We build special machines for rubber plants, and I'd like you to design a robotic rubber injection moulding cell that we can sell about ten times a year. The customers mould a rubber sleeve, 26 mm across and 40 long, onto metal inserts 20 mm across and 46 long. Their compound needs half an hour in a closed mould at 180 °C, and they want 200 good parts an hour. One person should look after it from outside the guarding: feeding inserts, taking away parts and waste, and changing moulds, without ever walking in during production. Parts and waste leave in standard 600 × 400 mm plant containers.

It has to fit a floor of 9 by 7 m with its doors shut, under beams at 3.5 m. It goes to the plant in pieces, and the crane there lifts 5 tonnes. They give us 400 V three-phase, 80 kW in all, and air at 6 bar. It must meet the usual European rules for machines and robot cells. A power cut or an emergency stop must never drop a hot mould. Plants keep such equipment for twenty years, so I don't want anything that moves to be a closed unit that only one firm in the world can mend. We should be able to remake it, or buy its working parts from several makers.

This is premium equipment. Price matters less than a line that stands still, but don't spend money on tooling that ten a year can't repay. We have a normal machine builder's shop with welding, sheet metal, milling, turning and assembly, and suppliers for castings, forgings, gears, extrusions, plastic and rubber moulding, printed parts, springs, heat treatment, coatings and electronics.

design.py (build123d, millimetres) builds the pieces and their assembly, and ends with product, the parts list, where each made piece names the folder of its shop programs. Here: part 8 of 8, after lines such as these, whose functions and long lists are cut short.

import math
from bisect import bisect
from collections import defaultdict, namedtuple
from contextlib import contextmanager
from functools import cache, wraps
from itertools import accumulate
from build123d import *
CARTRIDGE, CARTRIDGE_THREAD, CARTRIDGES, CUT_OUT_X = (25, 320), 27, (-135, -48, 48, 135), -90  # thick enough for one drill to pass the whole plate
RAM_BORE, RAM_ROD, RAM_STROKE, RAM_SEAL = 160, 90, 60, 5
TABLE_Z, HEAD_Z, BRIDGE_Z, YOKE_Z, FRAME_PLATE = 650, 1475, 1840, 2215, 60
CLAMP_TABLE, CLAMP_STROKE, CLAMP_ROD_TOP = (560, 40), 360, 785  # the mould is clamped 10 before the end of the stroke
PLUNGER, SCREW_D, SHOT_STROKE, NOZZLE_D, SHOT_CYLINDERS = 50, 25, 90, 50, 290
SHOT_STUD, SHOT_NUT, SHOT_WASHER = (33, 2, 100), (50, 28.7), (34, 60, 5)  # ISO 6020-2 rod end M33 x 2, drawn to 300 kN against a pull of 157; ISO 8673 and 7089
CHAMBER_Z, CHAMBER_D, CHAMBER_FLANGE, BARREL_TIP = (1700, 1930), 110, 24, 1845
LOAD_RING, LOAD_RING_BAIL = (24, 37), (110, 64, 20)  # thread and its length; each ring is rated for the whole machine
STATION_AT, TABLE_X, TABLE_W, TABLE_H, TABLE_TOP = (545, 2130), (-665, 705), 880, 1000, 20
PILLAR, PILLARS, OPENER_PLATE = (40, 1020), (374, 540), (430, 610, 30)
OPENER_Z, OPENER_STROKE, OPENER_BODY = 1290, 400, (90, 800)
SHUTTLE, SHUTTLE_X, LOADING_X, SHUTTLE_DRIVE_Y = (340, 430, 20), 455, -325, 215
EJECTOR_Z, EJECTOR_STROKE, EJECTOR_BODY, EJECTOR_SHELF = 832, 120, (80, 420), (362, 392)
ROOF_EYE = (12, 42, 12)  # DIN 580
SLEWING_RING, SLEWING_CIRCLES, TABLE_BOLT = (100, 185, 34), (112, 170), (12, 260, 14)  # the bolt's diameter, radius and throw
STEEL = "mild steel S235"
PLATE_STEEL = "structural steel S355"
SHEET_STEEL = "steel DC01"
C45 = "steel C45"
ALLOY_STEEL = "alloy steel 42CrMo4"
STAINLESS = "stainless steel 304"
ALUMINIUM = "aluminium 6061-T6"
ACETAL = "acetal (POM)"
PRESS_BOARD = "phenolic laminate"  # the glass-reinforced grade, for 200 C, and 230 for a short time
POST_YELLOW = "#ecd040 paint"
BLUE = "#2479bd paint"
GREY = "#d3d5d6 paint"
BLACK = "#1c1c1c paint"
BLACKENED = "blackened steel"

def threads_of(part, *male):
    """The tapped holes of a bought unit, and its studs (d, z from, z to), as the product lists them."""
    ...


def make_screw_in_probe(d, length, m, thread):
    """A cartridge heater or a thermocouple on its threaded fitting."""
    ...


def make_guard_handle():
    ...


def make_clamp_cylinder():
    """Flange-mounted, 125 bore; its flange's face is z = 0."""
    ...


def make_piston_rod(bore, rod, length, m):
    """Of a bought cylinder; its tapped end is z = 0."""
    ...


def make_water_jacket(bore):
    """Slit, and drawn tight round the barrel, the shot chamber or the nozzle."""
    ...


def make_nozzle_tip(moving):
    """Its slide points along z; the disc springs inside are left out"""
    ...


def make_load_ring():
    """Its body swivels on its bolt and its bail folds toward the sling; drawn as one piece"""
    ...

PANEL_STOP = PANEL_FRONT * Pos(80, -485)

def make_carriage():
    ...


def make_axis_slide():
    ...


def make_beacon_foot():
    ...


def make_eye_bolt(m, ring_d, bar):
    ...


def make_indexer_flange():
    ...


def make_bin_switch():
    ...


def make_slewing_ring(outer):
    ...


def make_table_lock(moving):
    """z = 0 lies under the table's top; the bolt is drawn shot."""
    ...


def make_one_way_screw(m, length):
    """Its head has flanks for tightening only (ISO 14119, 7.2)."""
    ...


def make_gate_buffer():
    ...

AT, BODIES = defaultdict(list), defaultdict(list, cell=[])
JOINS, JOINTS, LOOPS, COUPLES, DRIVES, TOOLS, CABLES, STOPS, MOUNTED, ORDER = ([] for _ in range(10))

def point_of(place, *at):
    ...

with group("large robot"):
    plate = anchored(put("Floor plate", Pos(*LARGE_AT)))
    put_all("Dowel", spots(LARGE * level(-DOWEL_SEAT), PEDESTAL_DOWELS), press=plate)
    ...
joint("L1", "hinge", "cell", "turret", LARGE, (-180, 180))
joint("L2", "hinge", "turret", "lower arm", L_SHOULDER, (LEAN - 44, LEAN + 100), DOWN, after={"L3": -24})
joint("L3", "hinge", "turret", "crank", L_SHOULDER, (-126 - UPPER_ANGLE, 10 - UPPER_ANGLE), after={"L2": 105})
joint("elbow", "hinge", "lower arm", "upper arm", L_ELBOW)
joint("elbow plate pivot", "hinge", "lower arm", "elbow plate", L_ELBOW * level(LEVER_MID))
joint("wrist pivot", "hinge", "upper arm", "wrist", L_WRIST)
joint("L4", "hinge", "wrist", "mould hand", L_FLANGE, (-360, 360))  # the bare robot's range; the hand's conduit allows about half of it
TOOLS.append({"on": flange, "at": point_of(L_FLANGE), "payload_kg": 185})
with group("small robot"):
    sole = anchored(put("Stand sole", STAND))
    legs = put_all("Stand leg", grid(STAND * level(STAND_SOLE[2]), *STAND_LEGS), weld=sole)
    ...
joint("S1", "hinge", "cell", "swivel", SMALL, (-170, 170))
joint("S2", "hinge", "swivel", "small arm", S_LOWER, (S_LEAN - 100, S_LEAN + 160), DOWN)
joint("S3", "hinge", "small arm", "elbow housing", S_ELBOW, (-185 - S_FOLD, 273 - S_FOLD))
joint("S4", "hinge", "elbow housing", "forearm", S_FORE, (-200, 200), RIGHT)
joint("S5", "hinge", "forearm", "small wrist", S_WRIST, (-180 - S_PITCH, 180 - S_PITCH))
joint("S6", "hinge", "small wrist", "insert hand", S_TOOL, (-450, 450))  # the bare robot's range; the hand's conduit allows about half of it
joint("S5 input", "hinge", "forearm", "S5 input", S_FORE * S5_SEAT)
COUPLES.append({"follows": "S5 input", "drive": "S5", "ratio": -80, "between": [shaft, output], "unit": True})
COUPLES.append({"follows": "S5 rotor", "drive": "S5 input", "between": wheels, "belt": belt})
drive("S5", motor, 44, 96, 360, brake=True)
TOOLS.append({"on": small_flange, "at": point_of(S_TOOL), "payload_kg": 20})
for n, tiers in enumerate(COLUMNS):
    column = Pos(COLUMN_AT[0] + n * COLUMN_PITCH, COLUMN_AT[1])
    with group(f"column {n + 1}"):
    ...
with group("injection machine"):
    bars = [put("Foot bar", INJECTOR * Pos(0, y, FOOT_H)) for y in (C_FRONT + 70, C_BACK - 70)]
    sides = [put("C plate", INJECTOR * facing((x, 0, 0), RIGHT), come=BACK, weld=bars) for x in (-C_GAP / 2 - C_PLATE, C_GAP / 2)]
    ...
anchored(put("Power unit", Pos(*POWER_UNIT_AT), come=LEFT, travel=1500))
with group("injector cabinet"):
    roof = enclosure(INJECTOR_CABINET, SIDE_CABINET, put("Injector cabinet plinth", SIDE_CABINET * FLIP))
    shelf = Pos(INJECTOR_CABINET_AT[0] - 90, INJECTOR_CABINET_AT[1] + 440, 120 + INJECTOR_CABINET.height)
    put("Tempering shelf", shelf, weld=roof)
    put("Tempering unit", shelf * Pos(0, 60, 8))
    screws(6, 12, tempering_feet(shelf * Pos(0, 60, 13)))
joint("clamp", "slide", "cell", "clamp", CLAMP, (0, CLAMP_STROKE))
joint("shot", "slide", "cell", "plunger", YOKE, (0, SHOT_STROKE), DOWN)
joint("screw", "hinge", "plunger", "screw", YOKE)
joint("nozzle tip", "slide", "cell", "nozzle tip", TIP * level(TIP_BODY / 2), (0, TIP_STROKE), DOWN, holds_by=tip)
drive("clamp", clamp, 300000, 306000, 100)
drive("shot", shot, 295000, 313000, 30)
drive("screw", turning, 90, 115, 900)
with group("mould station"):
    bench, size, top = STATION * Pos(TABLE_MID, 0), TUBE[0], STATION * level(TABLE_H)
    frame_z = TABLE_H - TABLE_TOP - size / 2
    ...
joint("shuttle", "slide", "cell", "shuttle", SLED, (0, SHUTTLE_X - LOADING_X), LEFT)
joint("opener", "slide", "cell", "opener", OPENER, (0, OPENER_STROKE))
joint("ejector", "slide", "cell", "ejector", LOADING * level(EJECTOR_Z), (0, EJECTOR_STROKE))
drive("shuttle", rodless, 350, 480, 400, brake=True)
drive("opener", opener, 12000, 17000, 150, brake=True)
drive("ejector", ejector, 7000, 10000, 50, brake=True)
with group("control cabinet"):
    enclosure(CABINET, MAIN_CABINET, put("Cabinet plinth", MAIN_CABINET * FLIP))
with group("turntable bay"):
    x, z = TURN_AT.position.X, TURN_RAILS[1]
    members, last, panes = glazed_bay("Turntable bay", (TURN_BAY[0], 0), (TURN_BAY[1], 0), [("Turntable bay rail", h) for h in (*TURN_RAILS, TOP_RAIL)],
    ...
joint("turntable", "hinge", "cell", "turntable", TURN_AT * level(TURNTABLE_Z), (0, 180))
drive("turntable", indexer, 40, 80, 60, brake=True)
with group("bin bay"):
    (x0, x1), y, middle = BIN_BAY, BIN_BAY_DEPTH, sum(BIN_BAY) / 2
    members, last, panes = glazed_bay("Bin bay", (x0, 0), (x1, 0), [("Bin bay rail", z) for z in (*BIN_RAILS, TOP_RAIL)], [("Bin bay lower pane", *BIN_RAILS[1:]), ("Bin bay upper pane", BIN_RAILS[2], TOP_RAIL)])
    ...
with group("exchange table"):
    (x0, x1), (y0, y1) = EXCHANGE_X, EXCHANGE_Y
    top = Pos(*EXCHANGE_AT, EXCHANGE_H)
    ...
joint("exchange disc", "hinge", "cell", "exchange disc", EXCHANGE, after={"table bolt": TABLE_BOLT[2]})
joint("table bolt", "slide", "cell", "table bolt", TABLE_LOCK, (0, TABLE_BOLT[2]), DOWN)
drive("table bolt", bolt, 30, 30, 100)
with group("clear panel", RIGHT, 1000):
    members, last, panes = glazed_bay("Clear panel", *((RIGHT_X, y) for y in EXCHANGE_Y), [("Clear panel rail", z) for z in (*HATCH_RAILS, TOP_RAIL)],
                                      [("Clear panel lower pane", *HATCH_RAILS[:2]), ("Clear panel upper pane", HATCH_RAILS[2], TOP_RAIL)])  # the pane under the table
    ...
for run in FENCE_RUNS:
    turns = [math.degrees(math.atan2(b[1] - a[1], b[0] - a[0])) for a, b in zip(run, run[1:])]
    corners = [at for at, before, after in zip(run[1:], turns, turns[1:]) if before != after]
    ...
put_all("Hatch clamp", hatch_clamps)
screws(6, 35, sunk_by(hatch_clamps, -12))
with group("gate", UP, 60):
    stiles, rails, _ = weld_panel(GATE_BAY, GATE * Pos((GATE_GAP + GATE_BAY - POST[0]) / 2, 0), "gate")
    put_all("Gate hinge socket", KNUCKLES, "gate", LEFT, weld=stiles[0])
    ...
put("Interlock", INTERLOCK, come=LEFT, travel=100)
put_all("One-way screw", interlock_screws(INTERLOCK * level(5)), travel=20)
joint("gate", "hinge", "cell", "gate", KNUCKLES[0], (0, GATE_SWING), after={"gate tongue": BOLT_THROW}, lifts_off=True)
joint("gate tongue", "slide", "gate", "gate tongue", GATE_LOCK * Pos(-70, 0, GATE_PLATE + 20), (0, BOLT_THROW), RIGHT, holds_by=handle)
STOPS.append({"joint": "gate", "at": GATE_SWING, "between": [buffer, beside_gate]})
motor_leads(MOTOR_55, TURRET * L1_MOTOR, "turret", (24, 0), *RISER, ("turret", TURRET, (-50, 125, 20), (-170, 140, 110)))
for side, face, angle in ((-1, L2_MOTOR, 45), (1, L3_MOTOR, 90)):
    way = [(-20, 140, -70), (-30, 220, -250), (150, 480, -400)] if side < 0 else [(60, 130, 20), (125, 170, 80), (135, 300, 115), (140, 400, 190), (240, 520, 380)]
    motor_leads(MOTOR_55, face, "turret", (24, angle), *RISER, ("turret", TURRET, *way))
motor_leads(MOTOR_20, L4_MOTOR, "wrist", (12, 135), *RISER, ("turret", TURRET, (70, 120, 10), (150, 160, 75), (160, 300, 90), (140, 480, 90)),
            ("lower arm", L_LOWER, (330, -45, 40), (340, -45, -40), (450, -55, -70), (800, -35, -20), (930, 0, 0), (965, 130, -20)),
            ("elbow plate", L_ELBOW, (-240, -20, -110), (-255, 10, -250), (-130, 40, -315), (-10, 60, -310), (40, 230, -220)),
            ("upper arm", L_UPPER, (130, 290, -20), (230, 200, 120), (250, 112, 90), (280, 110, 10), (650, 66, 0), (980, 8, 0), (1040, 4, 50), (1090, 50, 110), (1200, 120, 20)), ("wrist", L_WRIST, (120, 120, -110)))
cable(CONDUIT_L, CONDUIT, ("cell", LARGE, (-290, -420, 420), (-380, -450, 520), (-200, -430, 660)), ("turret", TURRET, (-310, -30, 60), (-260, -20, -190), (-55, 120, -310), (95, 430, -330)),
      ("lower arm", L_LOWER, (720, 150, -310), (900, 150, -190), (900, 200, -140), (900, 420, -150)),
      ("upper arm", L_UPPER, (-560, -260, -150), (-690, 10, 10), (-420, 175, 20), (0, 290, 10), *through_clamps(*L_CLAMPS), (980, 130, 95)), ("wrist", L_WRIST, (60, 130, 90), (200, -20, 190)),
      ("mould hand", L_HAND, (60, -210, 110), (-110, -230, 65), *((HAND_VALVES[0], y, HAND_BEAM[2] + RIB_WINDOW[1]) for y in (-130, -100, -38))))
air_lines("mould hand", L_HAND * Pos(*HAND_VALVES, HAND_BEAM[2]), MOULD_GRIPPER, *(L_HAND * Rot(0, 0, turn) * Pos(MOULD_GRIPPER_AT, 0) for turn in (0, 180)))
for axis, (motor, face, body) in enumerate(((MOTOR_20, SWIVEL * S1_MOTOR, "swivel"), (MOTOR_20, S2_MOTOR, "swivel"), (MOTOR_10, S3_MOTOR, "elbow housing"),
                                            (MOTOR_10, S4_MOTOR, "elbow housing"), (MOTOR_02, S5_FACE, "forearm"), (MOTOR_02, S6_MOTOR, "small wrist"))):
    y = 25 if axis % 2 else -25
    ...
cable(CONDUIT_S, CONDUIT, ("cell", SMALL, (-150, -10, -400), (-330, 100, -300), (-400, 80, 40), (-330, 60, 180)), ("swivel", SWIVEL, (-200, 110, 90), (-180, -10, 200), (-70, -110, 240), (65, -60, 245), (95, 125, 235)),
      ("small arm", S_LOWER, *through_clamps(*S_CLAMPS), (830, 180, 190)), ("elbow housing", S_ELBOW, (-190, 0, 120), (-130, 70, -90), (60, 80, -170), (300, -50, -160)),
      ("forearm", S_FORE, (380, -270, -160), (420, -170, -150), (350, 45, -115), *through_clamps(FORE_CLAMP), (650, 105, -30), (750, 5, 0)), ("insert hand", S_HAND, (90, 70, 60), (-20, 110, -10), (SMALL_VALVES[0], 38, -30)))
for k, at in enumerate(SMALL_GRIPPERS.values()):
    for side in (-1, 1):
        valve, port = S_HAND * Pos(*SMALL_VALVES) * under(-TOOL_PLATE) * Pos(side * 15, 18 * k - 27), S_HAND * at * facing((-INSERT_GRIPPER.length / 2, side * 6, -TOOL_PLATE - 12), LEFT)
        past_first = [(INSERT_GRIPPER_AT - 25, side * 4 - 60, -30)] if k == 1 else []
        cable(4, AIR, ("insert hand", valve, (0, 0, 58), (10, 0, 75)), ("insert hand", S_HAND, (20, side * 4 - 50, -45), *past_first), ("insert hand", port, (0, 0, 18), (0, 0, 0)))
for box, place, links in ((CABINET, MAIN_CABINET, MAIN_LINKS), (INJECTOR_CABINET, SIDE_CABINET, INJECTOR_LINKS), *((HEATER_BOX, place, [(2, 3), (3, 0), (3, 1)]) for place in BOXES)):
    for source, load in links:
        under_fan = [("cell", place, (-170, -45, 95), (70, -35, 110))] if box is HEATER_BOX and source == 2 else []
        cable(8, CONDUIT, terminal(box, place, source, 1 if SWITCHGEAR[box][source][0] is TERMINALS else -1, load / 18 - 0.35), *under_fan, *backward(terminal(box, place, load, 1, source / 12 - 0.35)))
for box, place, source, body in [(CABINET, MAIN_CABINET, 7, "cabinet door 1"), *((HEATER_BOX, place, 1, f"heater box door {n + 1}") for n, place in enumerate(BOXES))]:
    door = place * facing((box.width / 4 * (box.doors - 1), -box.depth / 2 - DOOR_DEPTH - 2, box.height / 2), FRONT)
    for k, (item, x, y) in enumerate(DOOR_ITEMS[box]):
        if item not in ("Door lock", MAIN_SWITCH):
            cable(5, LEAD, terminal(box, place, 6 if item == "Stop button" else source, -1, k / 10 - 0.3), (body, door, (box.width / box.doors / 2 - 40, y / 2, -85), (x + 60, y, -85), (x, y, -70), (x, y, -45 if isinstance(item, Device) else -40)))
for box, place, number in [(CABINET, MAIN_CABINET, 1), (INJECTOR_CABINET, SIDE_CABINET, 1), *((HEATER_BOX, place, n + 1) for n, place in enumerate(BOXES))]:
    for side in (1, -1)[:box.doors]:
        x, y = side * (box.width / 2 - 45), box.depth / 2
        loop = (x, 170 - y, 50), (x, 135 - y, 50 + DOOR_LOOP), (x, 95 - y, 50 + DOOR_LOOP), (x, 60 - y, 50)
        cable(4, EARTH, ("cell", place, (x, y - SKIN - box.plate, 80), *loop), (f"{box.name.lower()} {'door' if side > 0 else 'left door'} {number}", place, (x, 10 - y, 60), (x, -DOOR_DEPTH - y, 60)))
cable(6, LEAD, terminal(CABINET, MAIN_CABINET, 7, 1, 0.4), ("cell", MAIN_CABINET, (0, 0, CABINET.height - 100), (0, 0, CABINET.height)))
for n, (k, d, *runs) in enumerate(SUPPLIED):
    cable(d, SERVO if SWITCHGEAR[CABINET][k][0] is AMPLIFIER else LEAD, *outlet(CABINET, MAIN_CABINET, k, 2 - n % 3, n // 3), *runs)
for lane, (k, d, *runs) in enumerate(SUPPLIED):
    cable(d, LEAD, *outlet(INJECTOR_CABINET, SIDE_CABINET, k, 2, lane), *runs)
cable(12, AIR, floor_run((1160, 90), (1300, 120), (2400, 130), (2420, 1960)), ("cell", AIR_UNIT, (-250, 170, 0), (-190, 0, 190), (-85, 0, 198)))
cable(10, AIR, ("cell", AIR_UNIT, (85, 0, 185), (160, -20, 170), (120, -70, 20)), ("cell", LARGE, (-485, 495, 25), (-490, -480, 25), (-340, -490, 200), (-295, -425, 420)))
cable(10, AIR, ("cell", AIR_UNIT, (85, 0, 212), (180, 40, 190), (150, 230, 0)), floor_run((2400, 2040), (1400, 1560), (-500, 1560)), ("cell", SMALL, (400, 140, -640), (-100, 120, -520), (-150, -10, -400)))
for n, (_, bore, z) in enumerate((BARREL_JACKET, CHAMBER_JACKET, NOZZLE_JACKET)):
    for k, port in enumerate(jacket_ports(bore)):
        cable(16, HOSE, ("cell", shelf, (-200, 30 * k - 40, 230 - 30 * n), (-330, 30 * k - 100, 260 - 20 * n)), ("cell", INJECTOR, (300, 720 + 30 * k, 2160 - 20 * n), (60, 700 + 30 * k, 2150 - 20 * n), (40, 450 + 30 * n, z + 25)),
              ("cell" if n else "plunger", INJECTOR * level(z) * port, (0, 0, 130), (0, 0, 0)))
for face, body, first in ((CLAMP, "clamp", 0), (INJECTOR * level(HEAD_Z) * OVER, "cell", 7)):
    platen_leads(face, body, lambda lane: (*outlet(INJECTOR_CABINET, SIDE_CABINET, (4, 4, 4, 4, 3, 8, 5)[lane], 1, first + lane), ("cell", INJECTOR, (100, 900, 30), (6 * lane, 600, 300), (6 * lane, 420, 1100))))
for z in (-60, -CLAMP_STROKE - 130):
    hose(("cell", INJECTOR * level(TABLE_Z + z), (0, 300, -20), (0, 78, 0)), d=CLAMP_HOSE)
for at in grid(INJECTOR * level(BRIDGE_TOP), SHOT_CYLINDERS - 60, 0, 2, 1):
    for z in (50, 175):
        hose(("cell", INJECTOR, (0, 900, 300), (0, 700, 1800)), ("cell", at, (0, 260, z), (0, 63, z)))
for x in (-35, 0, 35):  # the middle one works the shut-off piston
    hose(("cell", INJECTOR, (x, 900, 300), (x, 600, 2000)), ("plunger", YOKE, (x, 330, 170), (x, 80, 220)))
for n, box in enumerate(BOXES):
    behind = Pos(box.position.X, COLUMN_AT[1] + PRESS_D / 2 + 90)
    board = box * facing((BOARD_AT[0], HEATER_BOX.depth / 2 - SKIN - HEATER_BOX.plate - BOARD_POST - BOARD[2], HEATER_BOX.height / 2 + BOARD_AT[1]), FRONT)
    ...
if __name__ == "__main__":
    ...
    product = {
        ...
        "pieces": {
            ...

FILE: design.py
            "Rod wiper": {"bought": "rod wiper 90 x 98 x 5, polyurethane", "material": "rubber AU (polyurethane)", "finish": "blue", "grams": 7},
            "Rod guide band": {"bought": "guide tape 25 x 1.55, bronze-filled PTFE, cut for a 90 rod", "material": "PTFE", "finish": "#7a5c3c plastic", "flexible": True, "grams": 34},
            "Piston seal": {"bought": "double-acting piston seal 160 x 144.5 x 6.3, polyurethane ring on an NBR energiser, 400 bar", "material": "rubber AU (polyurethane)", "finish": "blue", "grams": 26},
            "Piston guide band": {"bought": "guide tape 9.7 x 1.55, bronze-filled PTFE, cut for a 160 bore", "material": "PTFE", "finish": "#7a5c3c plastic", "flexible": True, "grams": 23},
            "Gland O-ring": {"bought": "O-ring 151 x 5 FKM 90", "material": "rubber FKM", "finish": "black rubber", "grams": 17},
            "Cartridge heater": {"bought": "screw-in cartridge heater 25 x 320, 230 V 500 W", "material": "stainless steel 304", "finish": "stainless steel", "grams": 850, "threads": threads_of(make_screw_in_probe(*CARTRIDGE, CARTRIDGE_THREAD, 16), (CARTRIDGE_THREAD, 0, -16))},
            "Thermocouple": {"bought": "screw-in thermocouple type J 6 x 64", "material": "stainless steel 304", "finish": "stainless steel", "grams": 20, "threads": threads_of(make_screw_in_probe(6, 64, 8, 10), (8, 0, -10))},
            "Thermal cut-out": {"bought": "screw-in thermal cut-out 6 x 64, opens at 220 C, 24 V 2 A", "material": "stainless steel 304", "finish": "stainless steel", "grams": 20, "threads": threads_of(make_screw_in_probe(6, 64, 8, 10), (8, 0, -10))},
            "Earth lug": {"bought": "serrated ring cable lug M6, 2.5 mm2, angled, for the earth wire", "material": "copper", "finish": "zinc steel", "grams": 3},
            "Foot bar": {"folder": "foot_bar", "material": PLATE_STEEL, "finish": BLUE},
            "C plate": {"folder": "c_plate", "material": PLATE_STEEL, "finish": BLUE},
            "Frame back": {"folder": "frame_back", "material": PLATE_STEEL, "finish": BLUE},
            "Rear guard": {"folder": "rear_guard", "material": STEEL, "finish": BLUE},
            "Fence filler": {"folder": "fence_filler", "material": STEEL, "finish": BLUE},
            "Throat shield": {"folder": "throat_shield", "material": STEEL, "finish": BLUE},
            "Clamp table": {"folder": "clamp_table", "material": PLATE_STEEL, "finish": BLUE},
            "Head plate": {"folder": "head_plate", "material": PLATE_STEEL, "finish": BLUE},
            "Bridge": {"folder": "bridge", "material": PLATE_STEEL, "finish": BLACK},
            "Ramp": {"folder": "ramp", "material": STEEL, "finish": BLUE},

            "Clamp guide rod": {"bought": "hardened and ground guide shaft 25 h6 x 560", "material": "steel", "finish": "chrome", "grams": 2150},
            "Nozzle insulation": {"folder": "nozzle_insulation", "material": PRESS_BOARD, "finish": "#cfc3a8 plastic"},
            "Nozzle heater plate": {"folder": "nozzle_heater_plate", "material": C45, "finish": BLACKENED},
            "Shot chamber": {"folder": "shot_chamber", "material": ALLOY_STEEL, "finish": "chrome"},
            "Nozzle": {"folder": "nozzle", "material": ALLOY_STEEL, "finish": "chrome"},
            "Nozzle tip": {"bought": "spring-loaded sliding shut-off nozzle M24, 4 mm stroke, 12 kN of contact force, 200 MPa", "material": "steel", "finish": "steel", "grams": 420, "threads": threads_of(make_nozzle_tip(False), (24, 0, -24))},
            "Nozzle tip slide": {"bought": "spring-loaded sliding shut-off nozzle M24, 4 mm stroke, 12 kN of contact force, 200 MPa", "material": "steel", "finish": "steel", "grams": 110},
            "Barrel": {"folder": "barrel", "material": ALLOY_STEEL, "finish": "chrome"},
            "Yoke": {"folder": "yoke", "material": PLATE_STEEL, "finish": BLACK},
            "Skirt": {"folder": "skirt", "material": SHEET_STEEL, "finish": BLUE},
            "Guard": {"folder": "guard", "material": SHEET_STEEL, "finish": BLUE},
            "Guard side cover": {"folder": "guard_side_cover", "material": SHEET_STEEL, "finish": BLUE},
            "Guard window": {"folder": "guard_window", "material": "PC", "finish": "#1d2733 plastic"},
            "Window gasket": {"bought": "self-adhesive EPDM window trim 13 x 3", "material": "rubber EPDM", "finish": "black rubber", "grams": 70},
            "Guard handle": {"bought": "bow handle, 110 between M5 inserts", "material": "PA6-GF30", "finish": "black plastic", "grams": 40, "threads": threads_of(make_guard_handle())},
            "Injector cabinet plinth": {"folder": "injector_cabinet_plinth", "material": SHEET_STEEL, "finish": BLUE},
            "Tempering shelf": {"folder": "tempering_shelf", "material": STEEL, "finish": BLUE},
            "Clamp cylinder": {"bought": "hydraulic cylinder 125/80 x 360, head flange, 250 bar, with linear transducer", "material": "steel", "finish": BLACK, "grams": 38000, "threads": threads_of(make_clamp_cylinder())},
            "Clamp piston rod": {"bought": "hydraulic cylinder 125/80 x 360, head flange, 250 bar, with linear transducer", "material": "steel", "finish": "chrome", "grams": 23000, "threads": threads_of(make_piston_rod(125, 80, CLAMP_ROD_TOP - TABLE_Z + CLAMP_STROKE + 75, 20))},
            "Shot cylinder": {"bought": "hydraulic block cylinder 100/45 x 90, foot flange, 250 bar, with long threaded rod end and linear transducer", "material": "steel", "finish": BLACK, "grams": 14000},
            "Shot piston rod": {"bought": "hydraulic block cylinder 100/45 x 90, foot flange, 250 bar, with long threaded rod end and linear transducer", "material": "steel", "finish": "chrome", "grams": 4800, "threads": [{"male": True, "d": SHOT_STUD[0], "pitch": SHOT_STUD[1], "from": [0, 0, FRAME_PLATE - 20], "to": [0, 0, SHOT_STUD[2]]}]},
            "Rod washer": {"bought": "hardened washer 34 x 60 x 5, 300 HV", "material": "steel", "finish": BLACKENED, "grams": 75},
            "Rod nut": {"bought": "hexagon nut M33 x 2, class 10", "material": "steel", "finish": BLACKENED, "grams": 290, "threads": [{"male": False, "d": SHOT_STUD[0], "pitch": SHOT_STUD[1], "from": [0, 0, 0], "to": [0, 0, SHOT_NUT[1]]}]},
            "Screw motor": {"bought": "hydraulic motor 32 cm3 115 N m 150 rpm, hollow shaft, with thrust bearing and 3 mm shut-off piston", "material": "steel", "finish": BLACK, "grams": 42000},
            "Screw motor shaft": {"bought": "hydraulic motor 32 cm3 115 N m 150 rpm, hollow shaft, with thrust bearing and 3 mm shut-off piston", "material": "steel", "finish": "steel", "grams": 5500},
            "Plasticising screw": {"bought": "nitrided rubber plasticising worm 25 mm with shut-off tip", "material": "steel", "finish": "steel", "grams": 850},
            "Feed drive": {"bought": "rubber strip feeder with geared motor 400 V 250 W", "material": "steel", "finish": BLACK, "grams": 32000},
            "Strip reel": {"bought": "strip guide reel 270 mm on its stub axle", "material": "PA6", "finish": "#38322f plastic", "grams": 3200},
            "Lifting eye": {"bought": "swivel load ring M24, EN 1677-1, working load 4000 kg in any direction", "material": "steel", "finish": "#e8a33a paint", "grams": 1700, "threads": threads_of(make_load_ring(), (LOAD_RING[0], 0, -LOAD_RING[1]))},
            "Swing arm": {"bought": "operator panel 24 V 30 W with buttons and emergency stop, on support arm", "material": "aluminium", "finish": "#e4e4dc paint", "grams": 19000, "threads": [{"male": False, "d": 22, "pitch": 1.5, "from": point_of(PANEL_STOP), "to": point_of(PANEL_STOP, 0, 0, -45)}]},
            "Operator screen": {"bought": "operator panel 24 V 30 W with buttons and emergency stop, on support arm", "material": "glass", "finish": "#59616b plastic", "grams": 500},
            "Power unit": {"bought": "hydraulic power unit 400 V 15 kW 250 bar, variable pump to 80 l/min, 200 l, with filter, cooler, relief valve, proportional pressure valve for the shot and twelve 24 V directional valves with load holding", "material": "steel", "finish": BLUE, "grams": 420000},
            "Water jacket": {"bought": "cast aluminium clamp-on water jacket 110 x 100", "material": "aluminium", "finish": "aluminium", "grams": 1700, "threads": threads_of(make_water_jacket(CHAMBER_D))},
            "Small water jacket": {"bought": "cast aluminium clamp-on water jacket 50 x 100", "material": "aluminium", "finish": "aluminium", "grams": 950, "threads": threads_of(make_water_jacket(PLUNGER))},
            "Tempering unit": {"bought": "barrel temperature unit 400 V 6 kW with thermostat and cut-out", "material": "steel", "finish": "#9a958c paint", "grams": 45000},
            "Table foot": {"folder": "table_foot", "material": STEEL, "finish": BLUE},
            "Table leg": {"folder": "table_leg", "material": STEEL, "finish": BLUE},
            "Table rail": {"folder": "table_rail", "material": STEEL, "finish": BLUE},
            "Table tie": {"folder": "table_tie", "material": STEEL, "finish": BLUE},
            "Table beam": {"folder": "table_beam", "material": STEEL, "finish": BLUE},
            "Ejector shelf": {"folder": "ejector_shelf", "material": STEEL, "finish": BLUE},
            "Ejector plate": {"folder": "ejector_plate", "material": STEEL, "finish": BLACKENED},
            "Table top": {"folder": "table_top", "material": ALUMINIUM, "finish": "aluminium"},
            "Shuttle": {"folder": "shuttle", "material": ALUMINIUM, "finish": "aluminium"},
            "Shuttle board": {"folder": "shuttle_board", "material": PRESS_BOARD, "finish": "#cfc3a8 plastic"},
            "Pillar": {"folder": "pillar", "material": "hardened shaft steel", "finish": "steel"},
            "Opener head": {"folder": "opener_head", "material": STEEL, "finish": "#4d4742 paint"},
            "Opener platen": {"folder": "opener_platen", "material": STEEL, "finish": "#4d4742 paint"},
            "Riser": {"folder": "riser", "material": ALUMINIUM, "finish": "aluminium"},
            "Hold-down": {"folder": "hold_down", "material": PLATE_STEEL, "finish": BLACKENED},
            "Lifter": {"folder": "lifter", "material": STEEL, "finish": BLACKENED},
            "Pillar bush": {"bought": "self-lubricating bronze bush 40 x 50 x 60", "material": "sintered bronze", "finish": "bronze", "grams": 330},
            "Ejector pin": {"bought": "hardened ejector pin 6 x 200", "material": "steel", "finish": "steel", "grams": 42},
            "Guide rail": {"bought": "profile rail guide size 35, 1300 long, two carriages", "material": "steel", "finish": "steel", "grams": 8500},
            "Carriage": {"bought": "profile rail guide size 35, 1300 long, two carriages", "material": "steel", "finish": "steel", "grams": 1100, "threads": threads_of(make_carriage())},
            "Shuttle axis": {"bought": "rodless electric cylinder, stroke 790, 480 N, with 200 W servo motor, brake and encoder", "material": "aluminium", "finish": "aluminium", "grams": 4400},
            "Shuttle slide": {"bought": "rodless electric cylinder, stroke 790, 480 N, with 200 W servo motor, brake and encoder", "material": "aluminium", "finish": "aluminium", "grams": 650, "threads": threads_of(make_axis_slide())},
            "Opener cylinder": {"bought": "electric cylinder 90 x 400, 17 kN, with servo motor 400 V 2 kW, brake and encoder", "material": "aluminium", "finish": "#c6c6bf paint", "grams": 24000},
            "Opener rod": {"bought": "electric cylinder 90 x 400, 17 kN, with servo motor 400 V 2 kW, brake and encoder", "material": "steel", "finish": "steel", "grams": 6500, "threads": threads_of(make_piston_rod(60, 40, TABLE_H + PILLAR[1] - OPENER_Z + 50, 16))},
            "Ejector cylinder": {"bought": "electric cylinder 80 x 120, 10 kN, with servo motor 400 V 750 W, brake and encoder", "material": "aluminium", "finish": "#8d8e90 paint", "grams": 11000},
            "Ejector rod": {"bought": "electric cylinder 80 x 120, 10 kN, with servo motor 400 V 750 W, brake and encoder", "material": "steel", "finish": "steel", "grams": 2000, "threads": threads_of(make_piston_rod(60, 40, 200, 16))},
            "Cabinet plinth": {"folder": "cabinet_plinth", "material": SHEET_STEEL, "finish": BLACK},
            "Beacon": {"bought": "signal tower 70 mm 24 V 6 W, three lamps and buzzer", "material": "PC", "finish": "black plastic", "grams": 350, "threads": threads_of(make_beacon_foot())},
            "Roof eye": {"bought": "lifting eye bolt M12, 340 kg in line and 240 kg at 45 degrees", "material": "steel", "finish": "zinc steel", "grams": 180, "threads": threads_of(make_eye_bolt(*ROOF_EYE), (ROOF_EYE[0], 0, -ROOF_EYE[0] - 10))},
            "Roof bar": {"folder": "roof_bar", "material": STEEL, "finish": GREY},
            "Green beacon lamp": {"bought": "signal tower 70 mm 24 V 6 W, three lamps and buzzer", "material": "PC", "finish": "#1fa648 plastic", "grams": 110},
            "Amber beacon lamp": {"bought": "signal tower 70 mm 24 V 6 W, three lamps and buzzer", "material": "PC", "finish": "#f0a018 plastic", "grams": 110},
            "Red beacon lamp": {"bought": "signal tower 70 mm 24 V 6 W, three lamps and buzzer", "material": "PC", "finish": "#e0281e plastic", "grams": 110},
            "Turntable lower pane": {"folder": "turntable_lower_pane", "material": "PC", "finish": "#76787c plastic"},
            "Turntable upper pane": {"folder": "turntable_upper_pane", "material": "PC", "finish": "clear"},
            "Bin bay lower pane": {"folder": "bin_bay_lower_pane", "material": "PC", "finish": "clear"},
            "Bin bay upper pane": {"folder": "bin_bay_upper_pane", "material": "PC", "finish": "clear"},
            "Clear panel lower pane": {"folder": "clear_panel_lower_pane", "material": "PC", "finish": "clear"},
            "Clear panel upper pane": {"folder": "clear_panel_upper_pane", "material": "PC", "finish": "clear"},
            "Indexer plate": {"folder": "indexer_plate", "material": ALUMINIUM, "finish": "aluminium"},
            "Turntable": {"folder": "turntable", "material": ALUMINIUM, "finish": "aluminium"},
            "Nest": {"folder": "nest", "material": ACETAL, "finish": "black plastic"},
            "Turntable divider": {"folder": "turntable_divider", "material": ALUMINIUM, "finish": "aluminium"},
            "Turntable apron": {"folder": "turntable_apron", "material": "PC", "finish": "clear"},
            "Indexer": {"bought": "rotary indexer with servo gear motor 400 V 120 W, 40 N m, brake and encoder", "material": "aluminium", "finish": "#33465c paint", "grams": 7500},
            "Indexer flange": {"bought": "rotary indexer with servo gear motor 400 V 120 W, 40 N m, brake and encoder", "material": "steel", "finish": "steel", "grams": 3500, "threads": threads_of(make_indexer_flange())},
            "Stop station": {"bought": "button station 24 V: emergency stop, 2 NC, and hold-to-run button, 2 NO", "material": "PC", "finish": "#f0a21c plastic", "grams": 260},
            "Bin floor": {"folder": "bin_floor", "material": ALUMINIUM, "finish": "aluminium"},
            "Bin tunnel side": {"folder": "bin_tunnel_side", "material": "PC", "finish": "clear"},
            "Bin tunnel back": {"folder": "bin_tunnel_back", "material": "PC", "finish": "clear"},
            "Bin tunnel roof": {"folder": "bin_tunnel_roof", "material": "PC", "finish": "clear"},
            "Bin switch": {"bought": "coded safety switch 24 V with two safety outputs; its tag sticks on the bin", "material": "PBT-GF30", "finish": "#e8872a plastic", "grams": 120, "threads": threads_of(make_bin_switch())},
            "Part chute": {"folder": "part_chute", "material": STAINLESS, "finish": "stainless steel"},
            "Runner chute": {"folder": "runner_chute", "material": STAINLESS, "finish": "stainless steel"},
            "Stripper plate": {"folder": "stripper_plate", "material": STAINLESS, "finish": "stainless steel"},
            "Floor bracket": {"bought": "foundation bracket for 45 mm profile, 240 x 150", "material": "steel", "finish": "zinc steel", "grams": 2200},
            "Chute spacer": {"bought": "spacer 6.6 x 20 x 15", "material": "aluminium", "finish": "aluminium", "grams": 11},
            "Green bin": {"bought": "stacking container 600 x 400 x 320, green", "material": "PP", "finish": "#14843a plastic", "grams": 2900},
            "Red bin": {"bought": "stacking container 600 x 400 x 320, red", "material": "PP", "finish": "#d8231c plastic", "grams": 2900},
            "Exchange top": {"folder": "exchange_top", "material": ALUMINIUM, "finish": "aluminium"},
            "Exchange disc": {"folder": "exchange_disc", "material": ALUMINIUM, "finish": "aluminium"},
            "Exchange divider": {"folder": "exchange_divider", "material": "PC", "finish": "clear"},
            "Mould rest": {"folder": "mould_rest", "material": ALUMINIUM, "finish": "aluminium"},
            "Slewing ring outer ring": {"bought": "slewing ring 100 x 185 x 34 with sliding elements, 27 kN, 775 N m of tilt", "material": "aluminium", "finish": "aluminium", "grams": 750},
            "Slewing ring inner ring": {"bought": "slewing ring 100 x 185 x 34 with sliding elements, 27 kN, 775 N m of tilt", "material": "aluminium", "finish": "aluminium", "grams": 550, "threads": threads_of(make_slewing_ring(False))},
            "Table lock": {"bought": "solenoid locking bolt 12 mm 24 V 10 W, shot by its spring, with two safety outputs", "material": "aluminium", "finish": "#e8872a paint", "grams": 800, "threads": threads_of(make_table_lock(False))},
            "Table bolt": {"bought": "solenoid locking bolt 12 mm 24 V 10 W, shot by its spring, with two safety outputs", "material": "steel", "finish": "steel", "grams": 90},
            "Hatch clamp": {"bought": "fence clamp, 45 mm profile to 60 mm post", "material": "aluminium", "finish": "aluminium", "grams": 75},
            "Anchor plate": {"folder": "anchor_plate", "material": STEEL, "finish": POST_YELLOW},
            "Post": {"folder": "post", "material": STEEL, "finish": POST_YELLOW},
            "Stile": {"folder": "stile", "material": STEEL, "finish": BLACK},
            "Panel clip": {"folder": "panel_clip", "material": STEEL, "finish": BLACK},
            "Post cap": {"bought": "ribbed tube plug 60 x 60", "material": "LDPE", "finish": "#ecd040 plastic", "grams": 30},
            "Post lamp": {"bought": "signal lamp 24 V 2 W on a ribbed tube plug 60 x 60", "material": "PC", "finish": "#6b1c1c plastic", "grams": 220},
            "Panel rail 320": {"folder": "panel_rail_320", "material": STEEL, "finish": BLACK},
            "Mesh 320": {"bought": "welded wire mesh 40 x 40 x 2.5, cut to 230 x 2040", "material": "mild steel S235", "finish": BLACK, "grams": 901},
            "Panel rail 540": {"folder": "panel_rail_540", "material": STEEL, "finish": BLACK},
            "Mesh 540": {"bought": "welded wire mesh 40 x 40 x 2.5, cut to 450 x 2040", "material": "mild steel S235", "finish": BLACK, "grams": 1763},
            "Panel rail 680": {"folder": "panel_rail_680", "material": STEEL, "finish": BLACK},
            "Mesh 680": {"bought": "welded wire mesh 40 x 40 x 2.5, cut to 590 x 2040", "material": "mild steel S235", "finish": BLACK, "grams": 2311},
            "Panel rail 1130": {"folder": "panel_rail_1130", "material": STEEL, "finish": BLACK},
            "Mesh 1130": {"bought": "welded wire mesh 40 x 40 x 2.5, cut to 1040 x 2040", "material": "mild steel S235", "finish": BLACK, "grams": 4073},
            "Panel rail 1320": {"folder": "panel_rail_1320", "material": STEEL, "finish": BLACK},
            "Mesh 1320": {"bought": "welded wire mesh 40 x 40 x 2.5, cut to 1230 x 2040", "material": "mild steel S235", "finish": BLACK, "grams": 4818},
            "Panel rail 1490": {"folder": "panel_rail_1490", "material": STEEL, "finish": BLACK},
            "Mesh 1490": {"bought": "welded wire mesh 40 x 40 x 2.5, cut to 1400 x 2040", "material": "mild steel S235", "finish": BLACK, "grams": 5484},
            "Panel rail 1540": {"folder": "panel_rail_1540", "material": STEEL, "finish": BLACK},
            "Mesh 1540": {"bought": "welded wire mesh 40 x 40 x 2.5, cut to 1450 x 2040", "material": "mild steel S235", "finish": BLACK, "grams": 5679},
            "Gate plate": {"folder": "gate_plate", "material": STEEL, "finish": BLACK},
            "Gate hinge pin": {"bought": "weld-on lift-off hinge 18 x 120, lower half", "material": "steel", "finish": POST_YELLOW, "grams": 180},
            "Gate hinge socket": {"bought": "weld-on lift-off hinge 18 x 120, upper half", "material": "steel", "finish": BLACK, "grams": 100},
            "Gate handle": {"bought": "handle module of a guard lock, with sliding tongue", "material": "aluminium", "finish": "#a8231c paint", "grams": 750},
            "Gate tongue": {"bought": "handle module of a guard lock, with sliding tongue", "material": "steel", "finish": "zinc steel", "grams": 300},
            "Escape knob": {"bought": "escape release knob of the guard lock", "material": "PA6-GF30", "finish": "#a8231c plastic", "grams": 60},
            "Gate buffer": {"bought": "rubber door buffer 30 x 105, M6", "material": "rubber NBR", "finish": "black rubber", "grams": 110, "threads": threads_of(make_gate_buffer(), (6, 0, -7))},
            "Interlock": {"bought": "guard locking interlock module 24 V 10 W, two safety outputs, holds 2000 N", "material": "PA6-GF30", "finish": "#a8231c plastic", "grams": 750},
            "One-way screw": {"bought": "one-way safety screw M5 x 12, not removable", "material": "steel", "finish": "zinc steel", "grams": 3, "threads": threads_of(make_one_way_screw(5, 12), (5, 0, -12))},
            "Shield bar": {"folder": "shield_bar", "material": STEEL, "finish": BLACK},
            "Lock shield": {"folder": "lock_shield", "material": "PC", "finish": "clear"},
            "Screw M3x6": {"bought": "ISO4762 M3x6", "finish": BLACKENED},
            "Screw M3x20": {"bought": "ISO4762 M3x20", "finish": BLACKENED},
            "Screw M4x8": {"bought": "ISO4762 M4x8", "finish": BLACKENED},
            "Screw M4x12": {"bought": "ISO4762 M4x12", "finish": BLACKENED},
            "Screw M4x16": {"bought": "ISO4762 M4x16", "finish": BLACKENED},
            "Screw M4x20": {"bought": "ISO4762 M4x20", "finish": BLACKENED},
            "Screw M4x35": {"bought": "ISO4762 M4x35", "finish": BLACKENED},
            "Screw M5x12": {"bought": "ISO4762 M5x12", "finish": BLACKENED},
            "Screw M5x25": {"bought": "ISO4762 M5x25", "finish": BLACKENED},
            "Screw M5x35": {"bought": "ISO4762 M5x35", "finish": BLACKENED},
            "Screw M6x12": {"bought": "ISO4762 M6x12", "finish": BLACKENED},
            "Screw M6x20": {"bought": "ISO4762 M6x20", "finish": BLACKENED},
            "Screw M6x25": {"bought": "ISO4762 M6x25", "finish": BLACKENED},
            "Screw M6x35": {"bought": "ISO4762 M6x35", "finish": BLACKENED},
            "Screw M6x50": {"bought": "ISO4762 M6x50", "finish": BLACKENED},
            "Screw M6x80": {"bought": "ISO4762 M6x80", "finish": BLACKENED},
            "Screw M8x25": {"bought": "ISO4762 M8x25", "finish": BLACKENED},
            "Screw M8x35": {"bought": "ISO4762 M8x35", "finish": BLACKENED},
            "Screw M8x50": {"bought": "ISO4762 M8x50", "finish": BLACKENED},
            "Screw M10x25": {"bought": "ISO4762 M10x25", "finish": BLACKENED},
            "Screw M10x40": {"bought": "ISO4762 M10x40", "finish": BLACKENED},
            "Screw M10x70": {"bought": "ISO4762 M10x70", "finish": BLACKENED},
            "Screw M12x40": {"bought": "ISO4762 M12x40", "finish": BLACKENED},
            "Screw M12x60": {"bought": "ISO4762 M12x60", "finish": BLACKENED},
            "Screw M12x80": {"bought": "ISO4762 M12x80", "finish": BLACKENED},
            "Screw M12x100": {"bought": "ISO4762 M12x100", "finish": BLACKENED},
            "Screw M16x45": {"bought": "ISO4762 M16x45", "finish": BLACKENED},
            "Screw M16x60": {"bought": "ISO4762 M16x60", "finish": BLACKENED},
            "Screw M16x80": {"bought": "ISO4762 M16x80", "finish": BLACKENED},
            "Screw M16x140": {"bought": "ISO4762 M16x140", "finish": BLACKENED},
            "Screw M20x70": {"bought": "ISO4762 M20x70", "finish": BLACKENED},
        },
        "bodies": BODIES, "joins": JOINS, "joints": JOINTS, "stops": STOPS, "loops": LOOPS, "couples": COUPLES, "drives": DRIVES, "tools": TOOLS, "order": ORDER,
        "stands": False, "mounted": MOUNTED,  # by floor anchors through their holes; the anchors are left out
        # Supply, 400 V three-phase 125 A with neutral (230 V) and earth, fused at the works' board: terminal row, isolator, breakers. Behind them
        #   large controller, 22 A: amplifiers, 24 V brake outputs and encoder inputs of L1 to L4, two cables a motor; the hand's valves and air by the black conduit
        #   small controller, 5 A: the same for S1 to S6
        #   injector cabinet, 90 A on the 100 A feeder breaker: tempering unit 9 A, operator panel, two platens and three heater boxes of 18 A at most;
        #     behind its two safety contactors, the power unit, 28 A, and the feed drive
        #   behind the main cabinet's two safety contactors, 8 A: four amplifiers, for ejector, opener, shuttle and indexer, each with a power and brake cable and an encoder cable
        # 24 V, 20 A from each cabinet's power supply: PLC, safety controller, display, buttons, lamps, fans, valves, sensors and the heater boards
        # The main PLC's fieldbus reaches the amplifiers, both robot controllers and the injector's PLC; that one has the power unit's valves, the transducers of clamp and shot, and the ram switches
        # The injector cabinet's PLC reads each platen's thermocouple, and through the heater board switches its relay channel (four cartridges, 230 V 8.7 A, on a 10 A fuse)
        # Each platen's thermal cut-out lies in the holding circuit of the heater contactor before its relay
        # Each platen, from a lug and screw of its own, and each door has an earth wire to its enclosure's back plate; the lugs in the enclosures and the cables' clamps are left out
        # The safety controller reads the five stop buttons, the gate's interlock, the hold-to-run buttons, the bin switches and the exchange table's bolt, each on two channels.
        #   It stops the robots by their stop inputs and the amplifiers by safe torque off, and drops the safety contactors and the air's dump valve; brakes and rod locks then fall in.
        #   Controls, heaters and tempering stay on. A bin that is out, or a drawn bolt, only bars the robots from that zone
        "cables": CABLES,
        "tolerances": {"together": [[beam_name, f"{size} press side"] for beam_name in ("Press bed", "Crosshead") for size in ("Tall", "Short")]},
        "spec": {"grams": 14000000, "volts": 400, "watts": 80000},
        "show": [
            {"move": {"L1": 8.32, "L2": 40.48, "L3": -49.48, "L4": -98.32, "S1": -99.58, "S2": 109.84, "S3": 76.23, "S5": 33.61, "S6": 9.58, "ram 2": RAM_STROKE, "clamp": CLAMP_STROKE - 10, "table bolt": TABLE_BOLT[2]}, "seconds": 1.4},
            {"move": {"L1": 7.63, "L2": 58.31, "L3": -45.55, "L4": -97.63, "S2": 121.56, "S3": 78.49, "S5": 43.07, "shot": SHOT_STROKE, "shuttle": SHUTTLE_X}, "seconds": 0.8},
            {"move": {"tine A": 31.5, "tine B": 31.5, **{f"{name} {side}": 6.4 for name in ("insert finger", "second insert finger") for side in "AB"}, "opener": 300}, "seconds": 0.5},
            {"move": {"tine A": 0, "tine B": 0}, "seconds": 0.3},
            {"move": {"L1": 8.32, "L2": 40.48, "L3": -49.48, "L4": -98.32, "S2": 80, "S3": 25, "S5": 55, "clamp": 0, "shuttle": SHUTTLE_X - LOADING_X}, "seconds": 0.8},
            {"move": {"L1": 42.48, "L2": 64.03, "L3": -52.58, "L4": -132.48, "S1": 6.31, "S2": 50, "S3": 5, "S4": 90, "S5": 45, "S6": -6.31, "ram 2": 0, "shot": 0, "screw": 720, "turntable": 180, "exchange disc": 180}, "seconds": 1.3},
            {"move": {"L1": 35.24, "L2": 79.79, "L3": -42.12, "L4": -125.24, "S2": 80.81, "S3": 16.44, "S4": 0, "S5": 64.38, "table bolt": 0}, "seconds": 1},
            {"move": {**{f"{name} {side}": 0 for name in ("insert finger", "second insert finger") for side in "AB"}, "ejector": EJECTOR_STROKE}, "seconds": 0.4},
        ],
    }
